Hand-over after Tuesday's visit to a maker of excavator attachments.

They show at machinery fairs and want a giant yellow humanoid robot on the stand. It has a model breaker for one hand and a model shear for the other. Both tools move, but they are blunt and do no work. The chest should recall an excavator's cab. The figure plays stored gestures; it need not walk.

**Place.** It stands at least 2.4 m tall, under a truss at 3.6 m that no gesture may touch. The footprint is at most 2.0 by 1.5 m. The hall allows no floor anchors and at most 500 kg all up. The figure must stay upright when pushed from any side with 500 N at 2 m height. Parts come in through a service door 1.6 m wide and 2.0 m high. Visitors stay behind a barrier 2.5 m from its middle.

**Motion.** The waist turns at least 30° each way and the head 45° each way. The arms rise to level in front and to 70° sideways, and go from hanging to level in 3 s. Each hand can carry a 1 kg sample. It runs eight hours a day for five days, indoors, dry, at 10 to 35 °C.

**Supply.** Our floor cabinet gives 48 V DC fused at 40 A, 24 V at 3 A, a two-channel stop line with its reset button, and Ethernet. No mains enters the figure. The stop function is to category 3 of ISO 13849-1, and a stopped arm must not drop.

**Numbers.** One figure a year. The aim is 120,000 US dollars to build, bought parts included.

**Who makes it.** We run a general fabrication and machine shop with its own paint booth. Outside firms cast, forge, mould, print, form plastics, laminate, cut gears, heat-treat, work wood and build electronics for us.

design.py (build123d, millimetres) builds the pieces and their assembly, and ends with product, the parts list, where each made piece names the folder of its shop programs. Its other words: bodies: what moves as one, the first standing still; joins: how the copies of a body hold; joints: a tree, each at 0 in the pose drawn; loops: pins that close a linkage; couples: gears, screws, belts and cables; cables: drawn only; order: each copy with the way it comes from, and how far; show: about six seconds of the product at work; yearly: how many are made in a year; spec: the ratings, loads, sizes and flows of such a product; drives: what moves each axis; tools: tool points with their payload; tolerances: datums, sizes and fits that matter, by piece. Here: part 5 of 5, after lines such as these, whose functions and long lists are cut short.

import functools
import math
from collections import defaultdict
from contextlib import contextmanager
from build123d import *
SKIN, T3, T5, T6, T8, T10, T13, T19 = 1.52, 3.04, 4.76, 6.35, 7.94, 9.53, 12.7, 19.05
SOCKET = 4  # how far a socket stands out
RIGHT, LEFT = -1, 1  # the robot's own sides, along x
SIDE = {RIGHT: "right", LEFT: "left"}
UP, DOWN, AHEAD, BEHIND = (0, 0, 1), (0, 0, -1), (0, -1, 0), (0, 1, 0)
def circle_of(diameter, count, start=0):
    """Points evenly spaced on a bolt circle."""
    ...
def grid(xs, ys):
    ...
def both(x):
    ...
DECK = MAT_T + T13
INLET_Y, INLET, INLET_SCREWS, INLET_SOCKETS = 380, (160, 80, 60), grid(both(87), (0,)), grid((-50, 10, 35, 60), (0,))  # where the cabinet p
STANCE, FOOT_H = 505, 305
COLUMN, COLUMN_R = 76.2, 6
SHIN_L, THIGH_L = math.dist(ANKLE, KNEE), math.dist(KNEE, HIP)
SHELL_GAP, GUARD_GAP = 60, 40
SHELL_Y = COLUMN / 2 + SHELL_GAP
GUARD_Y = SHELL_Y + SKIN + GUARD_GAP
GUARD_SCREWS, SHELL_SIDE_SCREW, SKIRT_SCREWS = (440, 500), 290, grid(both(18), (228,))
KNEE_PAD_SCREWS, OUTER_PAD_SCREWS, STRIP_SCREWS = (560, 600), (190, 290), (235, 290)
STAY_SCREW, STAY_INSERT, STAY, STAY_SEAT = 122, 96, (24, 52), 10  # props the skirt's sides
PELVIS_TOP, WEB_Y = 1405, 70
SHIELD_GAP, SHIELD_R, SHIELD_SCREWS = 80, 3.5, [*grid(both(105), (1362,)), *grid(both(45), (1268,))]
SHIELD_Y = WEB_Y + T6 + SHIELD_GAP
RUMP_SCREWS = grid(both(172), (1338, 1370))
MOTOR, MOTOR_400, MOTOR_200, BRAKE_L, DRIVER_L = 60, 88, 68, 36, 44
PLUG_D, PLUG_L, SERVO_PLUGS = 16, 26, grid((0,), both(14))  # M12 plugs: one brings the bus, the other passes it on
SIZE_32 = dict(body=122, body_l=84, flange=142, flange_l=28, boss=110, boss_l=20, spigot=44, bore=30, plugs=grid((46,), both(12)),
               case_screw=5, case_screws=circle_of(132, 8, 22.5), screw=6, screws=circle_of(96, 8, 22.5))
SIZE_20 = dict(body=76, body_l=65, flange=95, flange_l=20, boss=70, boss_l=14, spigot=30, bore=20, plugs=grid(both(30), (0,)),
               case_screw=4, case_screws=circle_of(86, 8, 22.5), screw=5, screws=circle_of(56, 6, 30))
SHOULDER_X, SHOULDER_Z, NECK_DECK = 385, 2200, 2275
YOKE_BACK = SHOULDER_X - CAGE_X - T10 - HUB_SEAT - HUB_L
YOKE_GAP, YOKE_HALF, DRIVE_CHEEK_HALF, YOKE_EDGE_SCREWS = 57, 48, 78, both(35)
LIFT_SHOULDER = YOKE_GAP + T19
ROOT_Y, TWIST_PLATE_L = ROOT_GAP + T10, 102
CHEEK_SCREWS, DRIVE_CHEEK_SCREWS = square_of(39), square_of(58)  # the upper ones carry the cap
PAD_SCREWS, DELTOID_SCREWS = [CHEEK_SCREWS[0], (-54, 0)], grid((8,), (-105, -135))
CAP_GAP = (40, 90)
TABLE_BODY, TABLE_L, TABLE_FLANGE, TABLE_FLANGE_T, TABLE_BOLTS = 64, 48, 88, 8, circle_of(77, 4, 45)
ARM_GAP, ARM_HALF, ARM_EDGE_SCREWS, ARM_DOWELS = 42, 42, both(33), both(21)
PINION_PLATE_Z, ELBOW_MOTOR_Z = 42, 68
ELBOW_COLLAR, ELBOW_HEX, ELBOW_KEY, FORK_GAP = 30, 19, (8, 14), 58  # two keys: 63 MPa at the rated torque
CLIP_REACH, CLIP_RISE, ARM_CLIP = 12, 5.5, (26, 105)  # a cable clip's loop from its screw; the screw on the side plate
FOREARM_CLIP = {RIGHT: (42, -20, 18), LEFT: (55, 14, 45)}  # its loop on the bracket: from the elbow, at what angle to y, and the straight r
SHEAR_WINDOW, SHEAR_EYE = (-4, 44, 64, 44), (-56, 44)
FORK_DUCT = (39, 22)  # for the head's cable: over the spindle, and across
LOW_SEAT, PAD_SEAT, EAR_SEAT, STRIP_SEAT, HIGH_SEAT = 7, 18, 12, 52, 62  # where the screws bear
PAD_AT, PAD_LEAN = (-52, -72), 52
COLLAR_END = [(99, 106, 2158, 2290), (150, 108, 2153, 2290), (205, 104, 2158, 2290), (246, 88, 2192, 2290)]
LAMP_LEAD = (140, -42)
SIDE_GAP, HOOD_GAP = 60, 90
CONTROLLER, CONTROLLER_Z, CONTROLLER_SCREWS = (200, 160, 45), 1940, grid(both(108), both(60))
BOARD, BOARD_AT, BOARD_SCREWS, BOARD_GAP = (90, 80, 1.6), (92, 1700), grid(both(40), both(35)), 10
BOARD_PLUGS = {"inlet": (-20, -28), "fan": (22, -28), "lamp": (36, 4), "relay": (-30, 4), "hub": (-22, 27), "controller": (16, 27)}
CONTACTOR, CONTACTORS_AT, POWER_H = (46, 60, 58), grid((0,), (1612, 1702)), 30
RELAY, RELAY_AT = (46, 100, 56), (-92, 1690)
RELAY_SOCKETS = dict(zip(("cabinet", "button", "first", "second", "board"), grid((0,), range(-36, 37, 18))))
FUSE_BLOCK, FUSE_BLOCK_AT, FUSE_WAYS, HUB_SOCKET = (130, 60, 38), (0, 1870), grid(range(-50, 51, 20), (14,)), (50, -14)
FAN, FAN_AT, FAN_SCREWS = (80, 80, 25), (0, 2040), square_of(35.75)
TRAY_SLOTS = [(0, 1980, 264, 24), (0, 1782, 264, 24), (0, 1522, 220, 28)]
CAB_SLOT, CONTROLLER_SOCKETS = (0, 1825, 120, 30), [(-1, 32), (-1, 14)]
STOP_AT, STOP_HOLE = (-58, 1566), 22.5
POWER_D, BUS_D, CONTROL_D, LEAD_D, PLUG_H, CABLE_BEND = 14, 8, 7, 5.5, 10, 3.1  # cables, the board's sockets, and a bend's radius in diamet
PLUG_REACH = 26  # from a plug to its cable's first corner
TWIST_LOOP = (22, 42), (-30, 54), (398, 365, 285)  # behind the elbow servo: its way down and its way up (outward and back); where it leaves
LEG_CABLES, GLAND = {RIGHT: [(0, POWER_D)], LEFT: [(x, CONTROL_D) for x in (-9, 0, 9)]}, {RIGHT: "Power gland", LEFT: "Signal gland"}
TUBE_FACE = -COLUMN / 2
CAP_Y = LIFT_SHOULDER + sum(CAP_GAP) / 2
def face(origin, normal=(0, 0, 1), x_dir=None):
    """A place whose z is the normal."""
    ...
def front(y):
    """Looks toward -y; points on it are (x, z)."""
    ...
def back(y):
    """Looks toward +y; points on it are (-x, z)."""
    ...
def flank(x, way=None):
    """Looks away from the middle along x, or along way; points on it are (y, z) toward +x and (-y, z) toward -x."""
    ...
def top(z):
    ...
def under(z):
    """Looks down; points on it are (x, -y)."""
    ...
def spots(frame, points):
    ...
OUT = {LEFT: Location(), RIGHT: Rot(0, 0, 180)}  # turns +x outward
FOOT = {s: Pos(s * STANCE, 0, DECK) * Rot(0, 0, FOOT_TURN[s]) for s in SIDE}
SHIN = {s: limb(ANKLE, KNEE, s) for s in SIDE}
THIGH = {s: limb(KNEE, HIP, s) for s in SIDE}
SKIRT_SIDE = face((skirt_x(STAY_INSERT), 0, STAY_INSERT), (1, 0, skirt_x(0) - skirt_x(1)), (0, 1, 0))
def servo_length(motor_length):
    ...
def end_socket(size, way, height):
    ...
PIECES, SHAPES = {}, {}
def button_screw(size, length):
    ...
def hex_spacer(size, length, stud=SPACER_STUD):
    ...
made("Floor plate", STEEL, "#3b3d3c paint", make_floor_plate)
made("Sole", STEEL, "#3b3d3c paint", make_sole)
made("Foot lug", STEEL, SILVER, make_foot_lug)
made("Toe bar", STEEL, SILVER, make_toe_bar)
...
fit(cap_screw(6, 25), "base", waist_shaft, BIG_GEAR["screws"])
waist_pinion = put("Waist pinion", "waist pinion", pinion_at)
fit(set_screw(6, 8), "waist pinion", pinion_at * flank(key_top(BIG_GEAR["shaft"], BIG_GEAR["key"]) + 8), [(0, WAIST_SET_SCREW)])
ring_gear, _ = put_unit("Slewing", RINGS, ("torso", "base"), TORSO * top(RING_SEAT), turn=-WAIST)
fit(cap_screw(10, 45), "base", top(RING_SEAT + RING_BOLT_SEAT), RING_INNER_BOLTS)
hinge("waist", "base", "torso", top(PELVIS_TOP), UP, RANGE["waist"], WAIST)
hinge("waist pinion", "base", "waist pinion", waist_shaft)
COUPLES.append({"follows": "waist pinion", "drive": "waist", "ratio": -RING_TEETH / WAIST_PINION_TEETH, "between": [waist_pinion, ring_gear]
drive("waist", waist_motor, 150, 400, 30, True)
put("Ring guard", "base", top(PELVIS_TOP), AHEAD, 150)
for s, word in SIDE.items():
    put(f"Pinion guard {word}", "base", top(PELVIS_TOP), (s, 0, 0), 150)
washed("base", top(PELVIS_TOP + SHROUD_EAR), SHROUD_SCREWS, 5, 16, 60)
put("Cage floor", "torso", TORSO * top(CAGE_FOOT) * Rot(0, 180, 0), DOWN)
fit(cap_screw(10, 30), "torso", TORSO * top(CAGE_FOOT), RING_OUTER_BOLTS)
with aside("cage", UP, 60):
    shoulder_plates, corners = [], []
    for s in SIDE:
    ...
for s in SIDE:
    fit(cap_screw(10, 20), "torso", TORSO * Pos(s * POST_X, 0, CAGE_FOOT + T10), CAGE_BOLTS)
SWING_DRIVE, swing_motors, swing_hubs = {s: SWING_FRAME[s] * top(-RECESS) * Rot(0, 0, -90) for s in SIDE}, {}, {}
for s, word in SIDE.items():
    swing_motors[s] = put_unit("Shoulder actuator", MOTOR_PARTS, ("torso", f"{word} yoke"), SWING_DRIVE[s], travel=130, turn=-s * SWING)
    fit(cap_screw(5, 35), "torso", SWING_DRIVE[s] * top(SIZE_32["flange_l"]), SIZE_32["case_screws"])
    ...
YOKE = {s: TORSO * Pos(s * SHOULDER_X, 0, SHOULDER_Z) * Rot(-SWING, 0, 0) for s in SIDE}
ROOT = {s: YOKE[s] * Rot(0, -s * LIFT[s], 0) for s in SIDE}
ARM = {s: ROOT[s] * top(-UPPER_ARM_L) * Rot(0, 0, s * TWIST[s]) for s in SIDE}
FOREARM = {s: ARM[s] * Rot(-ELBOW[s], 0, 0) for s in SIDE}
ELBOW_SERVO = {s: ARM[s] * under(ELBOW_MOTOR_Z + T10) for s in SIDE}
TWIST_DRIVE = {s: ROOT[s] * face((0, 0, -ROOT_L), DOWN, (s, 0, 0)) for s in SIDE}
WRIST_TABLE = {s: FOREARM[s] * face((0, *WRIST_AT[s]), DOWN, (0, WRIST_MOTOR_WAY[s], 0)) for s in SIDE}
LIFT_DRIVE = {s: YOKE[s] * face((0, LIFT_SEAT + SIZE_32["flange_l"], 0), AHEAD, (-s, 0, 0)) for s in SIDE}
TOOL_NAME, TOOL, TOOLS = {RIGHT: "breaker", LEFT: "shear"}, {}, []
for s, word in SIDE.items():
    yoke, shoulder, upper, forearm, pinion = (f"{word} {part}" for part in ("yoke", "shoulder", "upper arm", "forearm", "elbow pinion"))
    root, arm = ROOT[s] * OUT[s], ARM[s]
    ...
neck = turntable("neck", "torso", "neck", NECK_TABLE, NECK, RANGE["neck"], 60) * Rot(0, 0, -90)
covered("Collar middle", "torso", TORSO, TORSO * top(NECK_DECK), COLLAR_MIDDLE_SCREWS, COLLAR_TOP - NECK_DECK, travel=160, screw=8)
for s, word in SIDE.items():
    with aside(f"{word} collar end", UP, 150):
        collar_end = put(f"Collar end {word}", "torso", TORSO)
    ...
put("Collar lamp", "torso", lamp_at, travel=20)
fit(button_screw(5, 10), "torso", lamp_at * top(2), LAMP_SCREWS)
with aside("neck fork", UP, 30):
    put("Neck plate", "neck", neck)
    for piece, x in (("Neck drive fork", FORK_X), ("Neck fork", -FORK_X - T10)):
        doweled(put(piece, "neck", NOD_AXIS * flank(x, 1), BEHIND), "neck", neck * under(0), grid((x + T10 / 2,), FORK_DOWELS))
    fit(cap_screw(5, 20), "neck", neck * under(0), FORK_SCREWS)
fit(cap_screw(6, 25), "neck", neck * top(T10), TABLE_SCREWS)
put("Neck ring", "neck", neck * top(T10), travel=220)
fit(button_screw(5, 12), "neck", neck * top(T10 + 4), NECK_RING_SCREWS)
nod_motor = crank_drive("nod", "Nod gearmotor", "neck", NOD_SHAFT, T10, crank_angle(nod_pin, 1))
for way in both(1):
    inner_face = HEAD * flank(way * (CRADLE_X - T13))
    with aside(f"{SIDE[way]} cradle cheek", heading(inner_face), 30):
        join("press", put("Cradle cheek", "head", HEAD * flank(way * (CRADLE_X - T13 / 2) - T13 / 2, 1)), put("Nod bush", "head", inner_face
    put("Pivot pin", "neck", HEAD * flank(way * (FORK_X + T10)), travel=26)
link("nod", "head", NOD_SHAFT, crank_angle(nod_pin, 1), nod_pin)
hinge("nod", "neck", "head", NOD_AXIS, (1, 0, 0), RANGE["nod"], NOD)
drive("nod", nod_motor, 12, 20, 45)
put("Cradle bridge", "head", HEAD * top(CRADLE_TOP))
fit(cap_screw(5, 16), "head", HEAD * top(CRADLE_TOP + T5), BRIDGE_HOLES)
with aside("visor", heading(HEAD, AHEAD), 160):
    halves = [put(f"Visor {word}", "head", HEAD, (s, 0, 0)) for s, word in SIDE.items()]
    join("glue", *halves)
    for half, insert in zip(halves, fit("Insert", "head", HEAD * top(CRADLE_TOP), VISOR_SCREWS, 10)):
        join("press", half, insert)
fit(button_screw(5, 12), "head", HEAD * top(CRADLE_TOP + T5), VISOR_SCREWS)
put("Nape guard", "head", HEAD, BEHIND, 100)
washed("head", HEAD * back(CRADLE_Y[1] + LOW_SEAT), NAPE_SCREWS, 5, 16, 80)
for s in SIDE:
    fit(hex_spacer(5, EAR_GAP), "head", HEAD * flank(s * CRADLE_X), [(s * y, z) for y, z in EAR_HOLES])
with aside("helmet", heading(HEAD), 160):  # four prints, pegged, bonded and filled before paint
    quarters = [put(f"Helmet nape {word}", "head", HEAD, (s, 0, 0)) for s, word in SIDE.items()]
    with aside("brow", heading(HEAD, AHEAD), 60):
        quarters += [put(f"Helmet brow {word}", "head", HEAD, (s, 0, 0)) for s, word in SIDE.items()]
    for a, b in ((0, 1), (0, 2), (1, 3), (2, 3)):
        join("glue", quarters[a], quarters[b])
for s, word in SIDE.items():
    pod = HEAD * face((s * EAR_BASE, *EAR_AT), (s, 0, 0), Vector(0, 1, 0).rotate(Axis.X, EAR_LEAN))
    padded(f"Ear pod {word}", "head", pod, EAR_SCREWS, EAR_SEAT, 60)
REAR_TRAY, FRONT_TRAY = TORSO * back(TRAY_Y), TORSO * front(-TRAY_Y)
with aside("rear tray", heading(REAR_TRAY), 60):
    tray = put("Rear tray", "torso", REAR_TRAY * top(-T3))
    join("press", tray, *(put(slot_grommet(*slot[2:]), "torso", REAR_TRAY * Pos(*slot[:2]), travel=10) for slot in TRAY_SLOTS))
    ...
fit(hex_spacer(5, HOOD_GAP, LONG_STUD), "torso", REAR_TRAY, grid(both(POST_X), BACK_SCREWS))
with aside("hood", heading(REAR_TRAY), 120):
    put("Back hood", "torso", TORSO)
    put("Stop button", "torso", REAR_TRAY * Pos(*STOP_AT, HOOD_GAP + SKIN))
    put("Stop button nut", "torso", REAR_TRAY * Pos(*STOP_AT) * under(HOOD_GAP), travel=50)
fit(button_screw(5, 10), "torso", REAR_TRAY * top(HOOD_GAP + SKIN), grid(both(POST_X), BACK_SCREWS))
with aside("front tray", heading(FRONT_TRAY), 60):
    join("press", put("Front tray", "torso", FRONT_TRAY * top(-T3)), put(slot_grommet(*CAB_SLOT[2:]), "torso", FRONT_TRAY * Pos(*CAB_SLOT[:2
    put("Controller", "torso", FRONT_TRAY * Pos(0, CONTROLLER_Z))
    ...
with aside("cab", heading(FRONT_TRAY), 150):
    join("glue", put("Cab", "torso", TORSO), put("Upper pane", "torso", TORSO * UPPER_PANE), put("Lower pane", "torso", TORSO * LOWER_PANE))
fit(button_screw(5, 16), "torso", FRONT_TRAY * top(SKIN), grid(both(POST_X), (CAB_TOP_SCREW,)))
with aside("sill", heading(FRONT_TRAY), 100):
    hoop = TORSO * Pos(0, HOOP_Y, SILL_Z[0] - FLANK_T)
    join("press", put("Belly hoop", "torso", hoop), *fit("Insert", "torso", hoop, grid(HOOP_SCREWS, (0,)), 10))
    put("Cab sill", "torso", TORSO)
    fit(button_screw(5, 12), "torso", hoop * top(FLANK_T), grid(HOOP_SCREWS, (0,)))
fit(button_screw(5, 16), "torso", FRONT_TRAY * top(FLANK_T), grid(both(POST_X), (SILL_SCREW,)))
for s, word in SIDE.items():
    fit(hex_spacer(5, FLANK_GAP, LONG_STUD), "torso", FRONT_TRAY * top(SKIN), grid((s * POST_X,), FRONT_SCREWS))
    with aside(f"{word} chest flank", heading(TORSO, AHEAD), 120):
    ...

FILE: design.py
for s, word in SIDE.items():
    shin, thigh, tube_front = SHIN[s], THIGH[s], SHIN[s] * front(TUBE_FACE)
    for turn in OUT.values():
        stay = put("Skirt stay", "base", shin * turn, (1, 0, 0))
        join("press", stay, *fit("Insert", "base", shin * turn * SKIRT_SIDE, travel=10))
        washed("base", shin * turn * flank(COLUMN / 2 + STAY_SEAT), [(0, STAY_SCREW)], 5, 20, 90)
    put("Ankle skirt", "base", shin, AHEAD, 240)
    for turn in OUT.values():
        fit(button_screw(5, 10), "base", shin * turn * SKIRT_SIDE * top(SKIN))
    fit(button_screw(5, 10), "base", tube_front * top(SKIN), SKIRT_SCREWS)
    fit(hex_spacer(5, SHELL_GAP), "base", tube_front, grid((0,), GUARD_SCREWS))
    for x in both(COLUMN / 2):
        fit(hex_spacer(5, SHELL_GAP), "base", shin * flank(x), [(0, SHELL_SIDE_SCREW)])
    put("Shin shell", "base", shin, AHEAD, 180)
    for x in both(SHELL_Y + SKIN):
        fit(button_screw(5, 10), "base", shin * flank(x), [(0, SHELL_SIDE_SCREW)])
    fit(hex_spacer(5, GUARD_GAP), "base", shin * front(-SHELL_Y - SKIN), grid((0,), GUARD_SCREWS))
    put("Knee guard", "base", shin, AHEAD)
    padded("Knee cap", "base", shin * face((0, -GUARD_Y - SKIN, 0), AHEAD, UP), grid(GUARD_SCREWS, (0,)), LOW_SEAT, 16)
    for hand in SIDE:
        padded(f"Knee pad {SIDE[hand]}", "base", shin * lengthwise(hand * COLUMN / 2), grid(KNEE_PAD_SCREWS, (0,)), HIGH_SEAT, 75)
    padded("Thigh pad", "base", thigh * lengthwise(s * COLUMN / 2), grid(OUTER_PAD_SCREWS, (0,)), HIGH_SEAT, 75)
    padded(f"Thigh strip {word}", "base", thigh * lengthwise(-s * COLUMN / 2), grid(STRIP_SCREWS, (0,)), STRIP_SEAT, 65)

    yoke, shoulder = f"{word} yoke", f"{word} shoulder"
    put("Deltoid panel", shoulder, ROOT[s] * OUT[s], (1, 0, 0), 120)
    for way in both(1):
        fit(button_screw(5, 10), shoulder, ROOT[s] * OUT[s] * face((0, way * (ROOT_Y + SKIN), 0), (0, way, 0), (1, 0, 0)), [(x, -way * z) for x, z in DELTOID_SCREWS])
    cheek_face = YOKE[s] * face((0, -YOKE_GAP - T19, 0), AHEAD, (s, 0, 0))
    pad_at = cheek_face * Pos(PAD_AT[0], s * PAD_AT[1]) * Rot(0, 0, -s * PAD_LEAN)
    padded(f"Shoulder pad {word}", yoke, pad_at, [tuple(p.position)[:2] for p in spots(pad_at.inverse() * cheek_face, [(x, s * z) for x, z in PAD_SCREWS])], PAD_SEAT, 30, 6)
    cap_at = YOKE[s] * Pos(0, CAP_Y - LIFT_SHOULDER - CAP_GAP[0])
    fit(hex_spacer(6, CAP_GAP[0]), yoke, YOKE[s] * front(-LIFT_SHOULDER), CHEEK_SCREWS[2:])
    fit(hex_spacer(6, CAP_GAP[1]), yoke, YOKE[s] * back(LIFT_SHOULDER), DRIVE_CHEEK_SCREWS[2:])
    put(f"Shoulder cap {word}", yoke, cap_at, travel=220)
    for frame, points in ((front(-CAP_Y - SKIN), CHEEK_SCREWS[2:]), (back(CAP_Y + SKIN), DRIVE_CHEEK_SCREWS[2:])):
        fit(button_screw(6, 10), yoke, cap_at * frame, points)
fit(hex_spacer(5, SHIELD_GAP), "base", front(-WEB_Y - T6), SHIELD_SCREWS)
put("Pelvis shield", "base", Location(), AHEAD, 100)
padded("Pelvis buckle", "base", front(-SHIELD_Y - T3), SHIELD_SCREWS, LOW_SEAT, 20)
put("Pelvis rear cover", "base", Location(), BEHIND, 160)
fit(button_screw(5, 10), "base", back(WEB_Y + T6 + SKIN), RUMP_SCREWS)


# ================================================================ cables
# Rails, from the floor cabinet by way of the inlet box:
#   48 V, fused at 40 A in the cabinet, whose chopper takes up braking energy (all axes at rated torque and speed draw 36 A, 55 A for a second):
#     right leg (3 x 6 mm2, 14 across) -> first contactor -> second contactor -> fuse block -> six buses, each fused at 15 A.
#   24 V, 1.2 A: left leg (2 x 0.75 mm2) -> logic board (fuse 3 A) -> controller, safety relay with both coils, CAN hub, lamp and fan; their leads are 0.34 mm2, good for 4 A.
#   No mains enters the figure. Earth runs with the 48 V cores and ends on the tray; its stud is left undrawn
# Every motor has its driver and absolute encoder built in, and those of waist, swings, lifts, twists and elbows a spring brake, which the driver lifts from the 48 V.
# A bus is a torsion cable 8 across, for 360 degrees a metre either way: 2 x 1.5 mm2 (16 A) and a screened CAN pair. Its M12 plugs, 16 across, pass every bore (18, 20 and 30) beside what already lies there.
#   waist 3 A; each swing 6 A; head: neck -> nod, 1 A; each arm: lift -> twist -> elbow -> roll -> chisel or jaw, 11 A rated and 17 A for a second.
# CAN: controller -> logic board -> the fuse block's hub -> the buses. Ethernet: left leg -> controller.
# Stop circuit, category 3, on cables of its own: both contacts of the hood's button and both of the cabinet's lie in the two channels of the safety relay.
#   Each channel drops one contactor, which cuts all drives and lets the brakes close. The contactors' mirror contacts lie in the reset loop.
#   The reset button is on the cabinet, outside the arms' reach, so releasing a stop button starts nothing. The stand's gate switch or area scanner plugs into both channels there.
# The lamp is dimmed by a MOSFET on the logic board, which the controller switches; the fan runs from 24 V.
# Cables cross every joint on its axis, so no joint pulls on them: they twist in the bores, and bend between two clips at the elbows.
#   The lead through each twist actuator hangs in a free loop behind the elbow servo, which spreads its twist; the loop is not tied.
CABLES = []


def cable(d, *runs, finish="black rubber"):
    """Each run is a body, a frame and corners in that frame; the corners are rounded."""
    corners = [(body, (frame * Pos(*at)).position) for body, frame, *points in runs for at in points]
    ways = [(b - a).normalized() for (_, a), (_, b) in zip(corners, corners[1:])]
    through = [(*corners[0], ways[0])]
    for (body, corner), into, out in zip(corners[1:], ways, ways[1:]):
        reach = CABLE_BEND * d * math.tan(math.radians(into.get_angle(out)) / 2)
        through += [(body, corner - into * reach, into), (body, corner + out * reach, out)] if reach > 1 else [(body, corner, out)]
    CABLES.append({"d": d, "finish": finish, "through": [[body, [round(v, 2) for v in at], [round(v, 4) for v in way]] for body, at, way in [*through, (*corners[-1], ways[-1])]]})


def backward(*runs):
    return [(body, frame, *points[::-1]) for body, frame, *points in runs[::-1]]


def on_tray(*points):
    """Across the rear tray, up, and away from it."""
    return "torso", REAR_TRAY, *points


def in_cage(*points):
    return "torso", TORSO, *points


def at_board(plug, height):
    x, y = (a + b for a, b in zip(BOARD_AT, BOARD_PLUGS[plug]))
    return on_tray((x, y, BOARD_GAP + BOARD[2] + PLUG_H), (x, y, height))


def at_end(centre, size, way, height, reach, frame=REAR_TRAY):
    return "torso", frame * Pos(*centre) * end_socket(size, way, height), (0, 0, SOCKET), (0, 0, SOCKET + reach)


def at_lid(centre, size, at, height=HOOD_GAP - 10):
    return "torso", REAR_TRAY * Pos(*centre) * Pos(*at), (0, 0, size[2] + SOCKET), (0, 0, height)


def at_relay(socket_name):
    return at_lid(RELAY_AT, RELAY, RELAY_SOCKETS[socket_name])


def at_node(name, way, reach=PLUG_REACH):
    body, frame, radius = BUS_NODES[name]
    return body, frame, (0, way * radius, 0), (0, way * (radius + reach), 0)


def at_plug(body, end_face, at, toward=None, reach=PLUG_REACH):
    """From a plug on a motor's end: straight on, or out of an angled plug's side to a corner."""
    if toward is None:
        return body, end_face, (*at, PLUG_L), (*at, PLUG_L + reach)
    start, height = Vector(at) + (Vector(toward) - Vector(at)).normalized() * PLUG_D / 2, PLUG_L - PLUG_D / 2
    return body, end_face, (start.X, start.Y, height), (*toward, height)


def rear_of(frame, length):
    return frame * under(-length)


def up_the_leg(s, socket_at, off, rise):
    """From the inlet box over the plate, up the foot, shin and thigh and through the slewing ring."""
    x, lid, y = socket_at[0], DECK + INLET[2] + SOCKET, INLET_Y + off
    return (("base", Location(), (x, INLET_Y, lid), (x, INLET_Y, lid + rise), (x + s * 130, y, lid + rise - 15), (s * 300, y, DECK + 12)),
            ("base", FOOT[s], (off, 340 + off, 16), (off, 0, 50), (off, 0, FOOT_H + T13)), ("base", SHIN[s], (off, 0, SHIN_L)), ("base", THIGH[s], (0, off, THIGH_L + 62)),
            ("base", Location(), (s * 22, 10 + off, PELVIS_TOP - 55), (s * 22, 10 + off, PELVIS_TOP + 10)))


LOW_SLOT, MIDDLE_SLOT, HIGH_SLOT = (slot[1] for slot in TRAY_SLOTS[::-1])
(SUPPLY_LANE, _), (NET_LANE, _), (SAFETY_LANE, _) = LEG_CABLES[LEFT]
cable(POWER_D, *up_the_leg(RIGHT, INLET_SOCKETS[0], 0, 65), in_cage((-14, 12, LOW_SLOT - 4)), *backward(at_end(CONTACTORS_AT[0], CONTACTOR, -1, POWER_H, 60)), finish="orange rubber")
cable(POWER_D, at_end(CONTACTORS_AT[0], CONTACTOR, 1, POWER_H, 5), *backward(at_end(CONTACTORS_AT[1], CONTACTOR, -1, POWER_H, 5)), finish="orange rubber")
cable(POWER_D, at_end(CONTACTORS_AT[1], CONTACTOR, 1, POWER_H, 5), *backward(at_end(FUSE_BLOCK_AT, FUSE_BLOCK, -1, POWER_H, 5)), finish="orange rubber")
cable(CONTROL_D, *up_the_leg(LEFT, INLET_SOCKETS[1], SUPPLY_LANE, 70), in_cage((14, -6, 1570), (-72, 70, 1570)), on_tray((72, LOW_SLOT, -40), (72, LOW_SLOT, 24), (72, 1600, 56)), *backward(at_board("inlet", 56)))
cable(CONTROL_D, *up_the_leg(LEFT, INLET_SOCKETS[2], NET_LANE, 55), in_cage((30, 6, 1600), (0, -60, CAB_SLOT[1] + 6)),
      *backward(at_end((0, CONTROLLER_Z), CONTROLLER, *CONTROLLER_SOCKETS[1], 28, FRONT_TRAY)), finish="blue rubber")
cable(CONTROL_D, *up_the_leg(LEFT, INLET_SOCKETS[3], SAFETY_LANE, 40), in_cage((30, 22, LOW_SLOT)), on_tray((RELAY_AT[0], LOW_SLOT, -40), (RELAY_AT[0], LOW_SLOT, 24), (RELAY_AT[0], 1600, HOOD_GAP - 6)),
      *backward(at_lid(RELAY_AT, RELAY, RELAY_SOCKETS["cabinet"], HOOD_GAP - 6)), finish="yellow rubber")
cable(LEAD_D, at_relay("button"), on_tray((STOP_AT[0], 1640, HOOD_GAP - 10), (STOP_AT[0], 1605, 56), (STOP_AT[0], STOP_AT[1] + 11, 56)), finish="yellow rubber")
for socket_name, contactor_at in zip(("first", "second"), CONTACTORS_AT):
    cable(LEAD_D, at_relay(socket_name), *backward(at_lid(contactor_at, CONTACTOR, (0, 0))), finish="yellow rubber")
cable(LEAD_D, at_relay("board"), on_tray((30, 1726, HOOD_GAP - 10)), *backward(at_board("relay", HOOD_GAP - 10)))
cable(LEAD_D, at_board("hub", 62), *backward(at_lid(FUSE_BLOCK_AT, FUSE_BLOCK, HUB_SOCKET, 62)), finish="grey rubber")
cable(CONTROL_D, at_board("controller", 50), on_tray((96, MIDDLE_SLOT, 50), (96, MIDDLE_SLOT, -60)), in_cage((-14, -70, CAB_SLOT[1] - 4)),
      *backward(at_end((0, CONTROLLER_Z), CONTROLLER, *CONTROLLER_SOCKETS[0], 35, FRONT_TRAY)), finish="grey rubber")
cable(LEAD_D, at_board("fan", 40), on_tray((148, 1700, 40), (148, FAN_AT[1], 14), (FAN[0] / 2, FAN_AT[1], 14)))
cable(LEAD_D, at_board("lamp", 60), on_tray((120, MIDDLE_SLOT, 60), (120, MIDDLE_SLOT, -30)),
      in_cage((-100, 80, 1900), (60, -80, 2100), (66, -60, 2256), (*LAMP_LEAD, 2256), (*LAMP_LEAD, COLLAR_END[0][3])))


def from_fuse(x):
    """Over the tray and through its upper slot into the cage, where it lies at x."""
    return at_lid(FUSE_BLOCK_AT, FUSE_BLOCK, next(at for at in FUSE_WAYS if at[0] == -x), 68), on_tray((-x, HIGH_SLOT, 68), (-x, HIGH_SLOT, -32))


cable(BUS_D, *from_fuse(-10), in_cage((-10, 60, 1700), (-20, -24, 1540)), ("base", Location(), (0, -24, PELVIS_TOP), (0, -24, 1180)),
      *backward(at_plug("base", rear_of(waist_shaft, T13 + servo_length(MOTOR_400)), SERVO_PLUGS[0], (-130, 0))), finish="orange rubber")
for s, word in SIDE.items():
    yoke, shoulder, upper, forearm, tool_body = (*(f"{word} {part}" for part in ("yoke", "shoulder", "upper arm", "forearm")), TOOL_NAME[s])
    swing_end, lift_end, twist_end = (rear_of(frame[s], size["body_l"]) for frame, size in ((SWING_DRIVE, SIZE_32), (LIFT_DRIVE, SIZE_32), (TWIST_DRIVE, SIZE_20)))
    elbow_end, lift_plugs, lane = rear_of(ELBOW_SERVO[s], servo_length(MOTOR_200)), SIZE_32["plugs"][::-s], BUS_D / 2 + 2
    cable(BUS_D, *from_fuse(50 * s), *backward(at_plug("torso", swing_end, lift_plugs[1], (110, lift_plugs[1][1]))), finish="orange rubber")
    cable(BUS_D, *from_fuse(30 * s), in_cage((s * 66, 0, 2100), (s * 66, 0, SHOULDER_Z)), (yoke, YOKE[s], (-s * YOKE_BACK, 0, 0), (0, 0, lane)),
          *backward(at_plug(yoke, lift_end, lift_plugs[0], (0, s * lane))))
    cable(BUS_D, at_plug(yoke, lift_end, lift_plugs[1], (0, -s * lane)), (shoulder, ROOT[s], (0, 10, -lane)), *backward(at_plug(shoulder, twist_end, SIZE_20["plugs"][1], reach=14)))
    (down_x, down_y), (up_x, up_y), (leave, fall, bottom) = TWIST_LOOP
    crest = ELBOW_MOTOR_Z + T10 + servo_length(MOTOR_200) + PLUG_L + PLUG_REACH
    slack_loop = (upper, ARM[s], (0, 0, leave), *((s * down_x, down_y, z) for z in (fall, bottom)), *((s * up_x, up_y, z) for z in (bottom, crest)))
    cable(BUS_D, at_plug(shoulder, twist_end, SIZE_20["plugs"][0], (5, 0)), slack_loop, *backward(at_plug(upper, elbow_end, SERVO_PLUGS[1])))
    clip_y, upper_x, lower_x, axis_x = CLIP_REACH - ARM_CLIP[0], -s * (ARM_GAP + T6 + CLIP_RISE), -s * (FORK_GAP + T8 + CLIP_RISE), -s * 78
    reach, angle, straight = FOREARM_CLIP[s]
    down_the_arm = (upper, ARM[s], (-s * 36, clip_y, 300), (upper_x, clip_y, 255), (upper_x, clip_y, 70), (axis_x, -6, 44), (axis_x, 0, 0))
    along_the_bracket = (forearm, FOREARM[s], *((lower_x, *circle_of(2 * (reach + more), 1, angle)[0]) for more in (-12, straight)))
    cable(BUS_D, at_plug(upper, elbow_end, SERVO_PLUGS[0], (-s * 36, clip_y)), down_the_arm, along_the_bracket, *backward(at_node(f"{word} roll", 1, 49)))
    wrist = (forearm, WRIST_TABLE[s], (26, -46, -70), (0, 0, -86), (0, 0, -TABLE_L + 10))
    hand = (tool_body, TOOL[s], (0, 0, 30), (-50, 0, 48)) if s == RIGHT else (tool_body, TOOL[s], (0, 0, 40), (SHEAR_WINDOW[0] + 10, -86, SHEAR_WINDOW[1] + 6))
    cable(BUS_D, at_node(f"{word} roll", -1, 33), wrist, hand, *backward(at_node("chisel" if s == RIGHT else "jaw", -1)))
cable(BUS_D, *from_fuse(10), in_cage((48, 104, 2100)), *backward(at_node("neck", -1)))
cable(BUS_D, at_node("neck", 1, 33), in_cage((-40, 10, 2150), (0, 0, 2176), (0, 0, NECK_DECK - TABLE_L)), ("neck", neck, (0, 0, FORK_DUCT[0])), *backward(at_node("nod", -1, 29)))

def copies(piece):
    shape = SHAPES[piece]()
    return [frame * shape for frame in PLACES[piece]]


if __name__ == "__main__":
    assembly = Compound(children=[
        *copies("Floor plate"),  # Floor plate
        *copies("Rubber mat"),  # Rubber mat
        *copies("Sole"),  # Sole
        *copies("Foot cheek right"),  # Foot cheek right
        *copies("Foot lug"),  # Foot lug
        *copies("Foot cheek left"),  # Foot cheek left
        *copies("Toe bar"),  # Toe bar
        *copies("Foot tie"),  # Foot tie
        *copies("Foot brow"),  # Foot brow
        *copies("Foot top"),  # Foot top
        *copies("Tapped flange"),  # Tapped flange
        *copies("Shin column right"),  # Shin column right
        *copies("Knee plate"),  # Knee plate
        *copies("Thigh column right"),  # Thigh column right
        *copies("Calf plate"),  # Calf plate
        *copies("Thigh gusset"),  # Thigh gusset
        *copies("Hip flange"),  # Hip flange
        *copies("Rivet nut"),  # Rivet nut
        *copies("Cap screw M12x25"),  # Cap screw M12x25
        *copies("Shin column left"),  # Shin column left
        *copies("Thigh column left"),  # Thigh column left
        *copies("Pelvis deck"),  # Pelvis deck
        *copies("Pelvis web"),  # Pelvis web
        *copies("Sole washer"),  # Sole washer
        *copies("Foot bolt"),  # Foot bolt
        *copies("Power gland"),  # Power gland
        *copies("Signal gland"),  # Signal gland
        *copies("Inlet box"),  # Inlet box
        *copies("Cap screw M5x12"),  # Cap screw M5x12
        *copies("Waist servo case"),  # Waist servo case
        *copies("Waist servo output"),  # Waist servo output
        *copies("Cap screw M6x25"),  # Cap screw M6x25
        *copies("Waist pinion"),  # Waist pinion
        *copies("Set screw M6x8"),  # Set screw M6x8
        *copies("Slewing outer ring"),  # Slewing outer ring
        *copies("Slewing inner ring"),  # Slewing inner ring
        *copies("Cap screw M10x45"),  # Cap screw M10x45
        *copies("Ring guard"),  # Ring guard
        *copies("Pinion guard right"),  # Pinion guard right
        *copies("Pinion guard left"),  # Pinion guard left
        *copies("Washer M5"),  # Washer M5
        *copies("Cap screw M5x16"),  # Cap screw M5x16
        *copies("Cage floor"),  # Cage floor
        *copies("Cap screw M10x30"),  # Cap screw M10x30
        *copies("Cage foot"),  # Cage foot
        *copies("Cage post right"),  # Cage post right
        *copies("Cage post left"),  # Cage post left
        *copies("Shoulder plate"),  # Shoulder plate
        *copies("Neck deck"),  # Neck deck
        *copies("Cap screw M10x20"),  # Cap screw M10x20
        *copies("Shoulder actuator case"),  # Shoulder actuator case
        *copies("Shoulder actuator output"),  # Shoulder actuator output
        *copies("Cap screw M5x35"),  # Cap screw M5x35
        *copies("Swing hub"),  # Swing hub
        *copies("Cap screw M6x20"),  # Cap screw M6x20
        *copies("Spacer M5x60"),  # Spacer M5x60
        *copies("Side cover"),  # Side cover
        *copies("Button screw M5x10"),  # Button screw M5x10
        *copies("Yoke drive cheek"),  # Yoke drive cheek
        *copies("Cap screw M5x40"),  # Cap screw M5x40
        *copies("Root drive plate"),  # Root drive plate
        *copies("Twist plate"),  # Twist plate
        *copies("Dowel 6x16"),  # Dowel 6x16
        *copies("Cap screw M5x20"),  # Cap screw M5x20
        *copies("Root plate"),  # Root plate
        *copies("Lift shaft"),  # Lift shaft
        *copies("Button screw M5x16"),  # Button screw M5x16
        *copies("Twist actuator case"),  # Twist actuator case
        *copies("Twist actuator output"),  # Twist actuator output
        *copies("Cap screw M4x30"),  # Cap screw M4x30
        *copies("Arm head plate"),  # Arm head plate
        *copies("Cap screw M5x30"),  # Cap screw M5x30
        *copies("Arm side plate"),  # Arm side plate
        *copies("Elbow motor plate"),  # Elbow motor plate
        *copies("Elbow servo case"),  # Elbow servo case
        *copies("Elbow servo output"),  # Elbow servo output
        *copies("Pinion plate"),  # Pinion plate
        *copies("Pinion bearing outer ring"),  # Pinion bearing outer ring
        *copies("Pinion bearing inner ring"),  # Pinion bearing inner ring
        *copies("Pinion shim"),  # Pinion shim
        *copies("Mitre pinion"),  # Mitre pinion
        *copies("Elbow shaft"),  # Elbow shaft
        *copies("Elbow key"),  # Elbow key
        *copies("Mitre wheel"),  # Mitre wheel
        *copies("Elbow bearing outer ring"),  # Elbow bearing outer ring
        *copies("Elbow bearing inner ring"),  # Elbow bearing inner ring
        *copies("Cup shim"),  # Cup shim
        *copies("Elbow cup"),  # Elbow cup
        *copies("Button screw M4x12"),  # Button screw M4x12
        *copies("Elbow spacer"),  # Elbow spacer
        *copies("Front mitre guard"),  # Front mitre guard
        *copies("Button screw M5x12"),  # Button screw M5x12
        *copies("Rear mitre guard"),  # Rear mitre guard
        *copies("Breaker bracket"),  # Breaker bracket
        *copies("Shaft washer"),  # Shaft washer
        *copies("Button screw M6x12"),  # Button screw M6x12
        *copies("Wrist plate"),  # Wrist plate
        *copies("Turntable housing"),  # Turntable housing
        *copies("Turntable bearing outer ring"),  # Turntable bearing outer ring
        *copies("Turntable bearing inner ring"),  # Turntable bearing inner ring
        *copies("Spindle sleeve"),  # Spindle sleeve
        *copies("Turntable gearmotor case"),  # Turntable gearmotor case
        *copies("Turntable gearmotor output"),  # Turntable gearmotor output
        *copies("Button screw M4x16"),  # Button screw M4x16
        *copies("Turntable pinion"),  # Turntable pinion
        *copies("Set screw M4x6"),  # Set screw M4x6
        *copies("Turntable spindle"),  # Turntable spindle
        *copies("Spindle locknut"),  # Spindle locknut
        *copies("Wrist guard"),  # Wrist guard
        *copies("Button screw M4x10"),  # Button screw M4x10
        *copies("Breaker head plate"),  # Breaker head plate
        *copies("Breaker spine"),  # Breaker spine
        *copies("Breaker brace"),  # Breaker brace
        *copies("Breaker ear"),  # Breaker ear
        *copies("Countersunk screw M5x20"),  # Countersunk screw M5x20
        *copies("Tool servo case"),  # Tool servo case
        *copies("Tool servo output"),  # Tool servo output
        *copies("Crank"),  # Crank
        *copies("Breaker foot plate"),  # Breaker foot plate
        *copies("Countersunk screw M5x25"),  # Countersunk screw M5x25
        *copies("Chisel guide"),  # Chisel guide
        *copies("Chisel bush"),  # Chisel bush
        *copies("Breaker end plate"),  # Breaker end plate
        *copies("Cap screw M6x50"),  # Cap screw M6x50
        *copies("Chisel"),  # Chisel
        *copies("Link rod"),  # Link rod
        *copies("Rod pin"),  # Rod pin
        *copies("Spacer M5x55"),  # Spacer M5x55
        *copies("Breaker front cover"),  # Breaker front cover
        *copies("Spacer M5x65"),  # Spacer M5x65
        *copies("Breaker rear cover"),  # Breaker rear cover
        *copies("Button screw M5x20"),  # Button screw M5x20
        *copies("Cable clip"),  # Cable clip
        *copies("Button screw M5x8"),  # Button screw M5x8
        *copies("Spacer M5x20 stud 6"),  # Spacer M5x20 stud 6
        *copies("Outer arm panel right"),  # Outer arm panel right
        *copies("Panel boss"),  # Panel boss
        *copies("Inner arm panel right"),  # Inner arm panel right
        *copies("Yoke back"),  # Yoke back
        *copies("Dowel 10x35"),  # Dowel 10x35
        *copies("Cap screw M8x35"),  # Cap screw M8x35
        *copies("Yoke cheek"),  # Yoke cheek
        *copies("Lift bearing outer ring"),  # Lift bearing outer ring
        *copies("Lift bearing inner ring"),  # Lift bearing inner ring
        *copies("Cap screw M10x40"),  # Cap screw M10x40
        *copies("Shear bracket"),  # Shear bracket
        *copies("Shear flange"),  # Shear flange
        *copies("Shear rib"),  # Shear rib
        *copies("Shear drive cheek"),  # Shear drive cheek
        *copies("Jaw trunnion"),  # Jaw trunnion
        *copies("Shear jaw"),  # Shear jaw
        *copies("Pivot pin"),  # Pivot pin
        *copies("Lower jaw"),  # Lower jaw
        *copies("Shear blade"),  # Shear blade
        *copies("Shear nose pin"),  # Shear nose pin
        *copies("Shear cheek"),  # Shear cheek
        *copies("Pivot washer"),  # Pivot washer
        *copies("Cap screw M8x110"),  # Cap screw M8x110
        *copies("Lock nut M8"),  # Lock nut M8
        *copies("Shear cover"),  # Shear cover
        *copies("Shear drive cover"),  # Shear drive cover
        *copies("Outer arm panel left"),  # Outer arm panel left
        *copies("Inner arm panel left"),  # Inner arm panel left
        *copies("Spacer M5x10"),  # Spacer M5x10
        *copies("Collar middle"),  # Collar middle
        *copies("Collar end right"),  # Collar end right
        *copies("Collar end left"),  # Collar end left
        *copies("Insert"),  # Insert
        *copies("Collar lamp"),  # Collar lamp
        *copies("Neck plate"),  # Neck plate
        *copies("Neck drive fork"),  # Neck drive fork
        *copies("Neck fork"),  # Neck fork
        *copies("Neck ring"),  # Neck ring
        *copies("Nod gearmotor case"),  # Nod gearmotor case
        *copies("Nod gearmotor output"),  # Nod gearmotor output
        *copies("Cradle cheek"),  # Cradle cheek
        *copies("Nod bush"),  # Nod bush
        *copies("Cradle bridge"),  # Cradle bridge
        *copies("Visor right"),  # Visor right
        *copies("Visor left"),  # Visor left
        *copies("Nape guard"),  # Nape guard
        *copies("Spacer M5x50"),  # Spacer M5x50
        *copies("Helmet nape right"),  # Helmet nape right
        *copies("Helmet nape left"),  # Helmet nape left
        *copies("Helmet brow right"),  # Helmet brow right
        *copies("Helmet brow left"),  # Helmet brow left
        *copies("Ear pod right"),  # Ear pod right
        *copies("Cap screw M5x60"),  # Cap screw M5x60
        *copies("Ear pod left"),  # Ear pod left
        *copies("Rear tray"),  # Rear tray
        *copies("Slot grommet 264x24"),  # Slot grommet 264x24
        *copies("Slot grommet 220x28"),  # Slot grommet 220x28
        *copies("Safety relay"),  # Safety relay
        *copies("Cap screw M4x12"),  # Cap screw M4x12
        *copies("Lock nut M4"),  # Lock nut M4
        *copies("Contactor"),  # Contactor
        *copies("Fuse block"),  # Fuse block
        *copies("Fan"),  # Fan
        *copies("Cap screw M4x35"),  # Cap screw M4x35
        *copies("Spacer M3x10 stud 6"),  # Spacer M3x10 stud 6
        *copies("Logic board"),  # Logic board
        *copies("Cap screw M3x8"),  # Cap screw M3x8
        *copies("Spacer M5x90 stud 15"),  # Spacer M5x90 stud 15
        *copies("Back hood"),  # Back hood
        *copies("Stop button"),  # Stop button
        *copies("Stop button nut"),  # Stop button nut
        *copies("Front tray"),  # Front tray
        *copies("Slot grommet 120x30"),  # Slot grommet 120x30
        *copies("Controller"),  # Controller
        *copies("Spacer shim"),  # Spacer shim
        *copies("Spacer M5x80 stud 15"),  # Spacer M5x80 stud 15
        *copies("Lock nut M5"),  # Lock nut M5
        *copies("Cab"),  # Cab
        *copies("Upper pane"),  # Upper pane
        *copies("Lower pane"),  # Lower pane
        *copies("Belly hoop"),  # Belly hoop
        *copies("Cab sill"),  # Cab sill
        *copies("Chest pod right"),  # Chest pod right
        *copies("Chest flank right"),  # Chest flank right
        *copies("Chest pod left"),  # Chest pod left
        *copies("Chest flank left"),  # Chest flank left
        *copies("Skirt stay"),  # Skirt stay
        *copies("Ankle skirt"),  # Ankle skirt
        *copies("Shin shell"),  # Shin shell
        *copies("Spacer M5x40"),  # Spacer M5x40
        *copies("Knee guard"),  # Knee guard
        *copies("Knee cap"),  # Knee cap
        *copies("Knee pad right"),  # Knee pad right
        *copies("Cap screw M5x75"),  # Cap screw M5x75
        *copies("Knee pad left"),  # Knee pad left
        *copies("Thigh pad"),  # Thigh pad
        *copies("Thigh strip right"),  # Thigh strip right
        *copies("Cap screw M5x65"),  # Cap screw M5x65
        *copies("Deltoid panel"),  # Deltoid panel
        *copies("Shoulder pad right"),  # Shoulder pad right
        *copies("Washer M6"),  # Washer M6
        *copies("Cap screw M6x30"),  # Cap screw M6x30
        *copies("Spacer M6x40"),  # Spacer M6x40
        *copies("Spacer M6x90"),  # Spacer M6x90
        *copies("Shoulder cap right"),  # Shoulder cap right
        *copies("Button screw M6x10"),  # Button screw M6x10
        *copies("Thigh strip left"),  # Thigh strip left
        *copies("Shoulder pad left"),  # Shoulder pad left
        *copies("Shoulder cap left"),  # Shoulder cap left
        *copies("Spacer M5x80"),  # Spacer M5x80
        *copies("Pelvis shield"),  # Pelvis shield
        *copies("Pelvis buckle"),  # Pelvis buckle
        *copies("Pelvis rear cover"),  # Pelvis rear cover
    ])

product = {
    "name": "Exhibition humanoid with breaker and shear",
    "yearly": 1,
    "pieces": PIECES,
    "bodies": BODIES,
    "joins": JOINS,
    "tolerances": {"together": [[piece, mate] for piece, mates in REAMED_TOGETHER.items() for mate in mates]},
    "joints": JOINTS,
    "couples": COUPLES,
    "loops": LOOPS,
    "drives": DRIVES,
    "tools": TOOLS,
    "cables": CABLES,
    "order": OPEN_STEPS[0],
    "show": [
        {"move": {"waist": 20, "neck": 44, "right swing": 45, "left lift": 30}, "seconds": 1.5},
        {"light": True, "seconds": 0.3},
        {"move": {"right elbow": 40, "right twist": 60, "chisel": 18, "jaw": 30, "nod": 10}, "seconds": 1.2},
        {"move": {"chisel": -16, "jaw": -37, "left roll": 60, "left swing": 50, "left twist": -45}, "seconds": 1.2},
        {"move": {"chisel": 18, "jaw": 30, "right roll": 50, "right lift": 25, "left elbow": -40, "waist": 40, "neck": 80, "nod": -12}, "seconds": 1.3},
        {"move": {entry["joint"]: 0 for entry in DRIVES}, "seconds": 2},
    ],
    "spec": {"grams": 390000, "volts": 48},
}
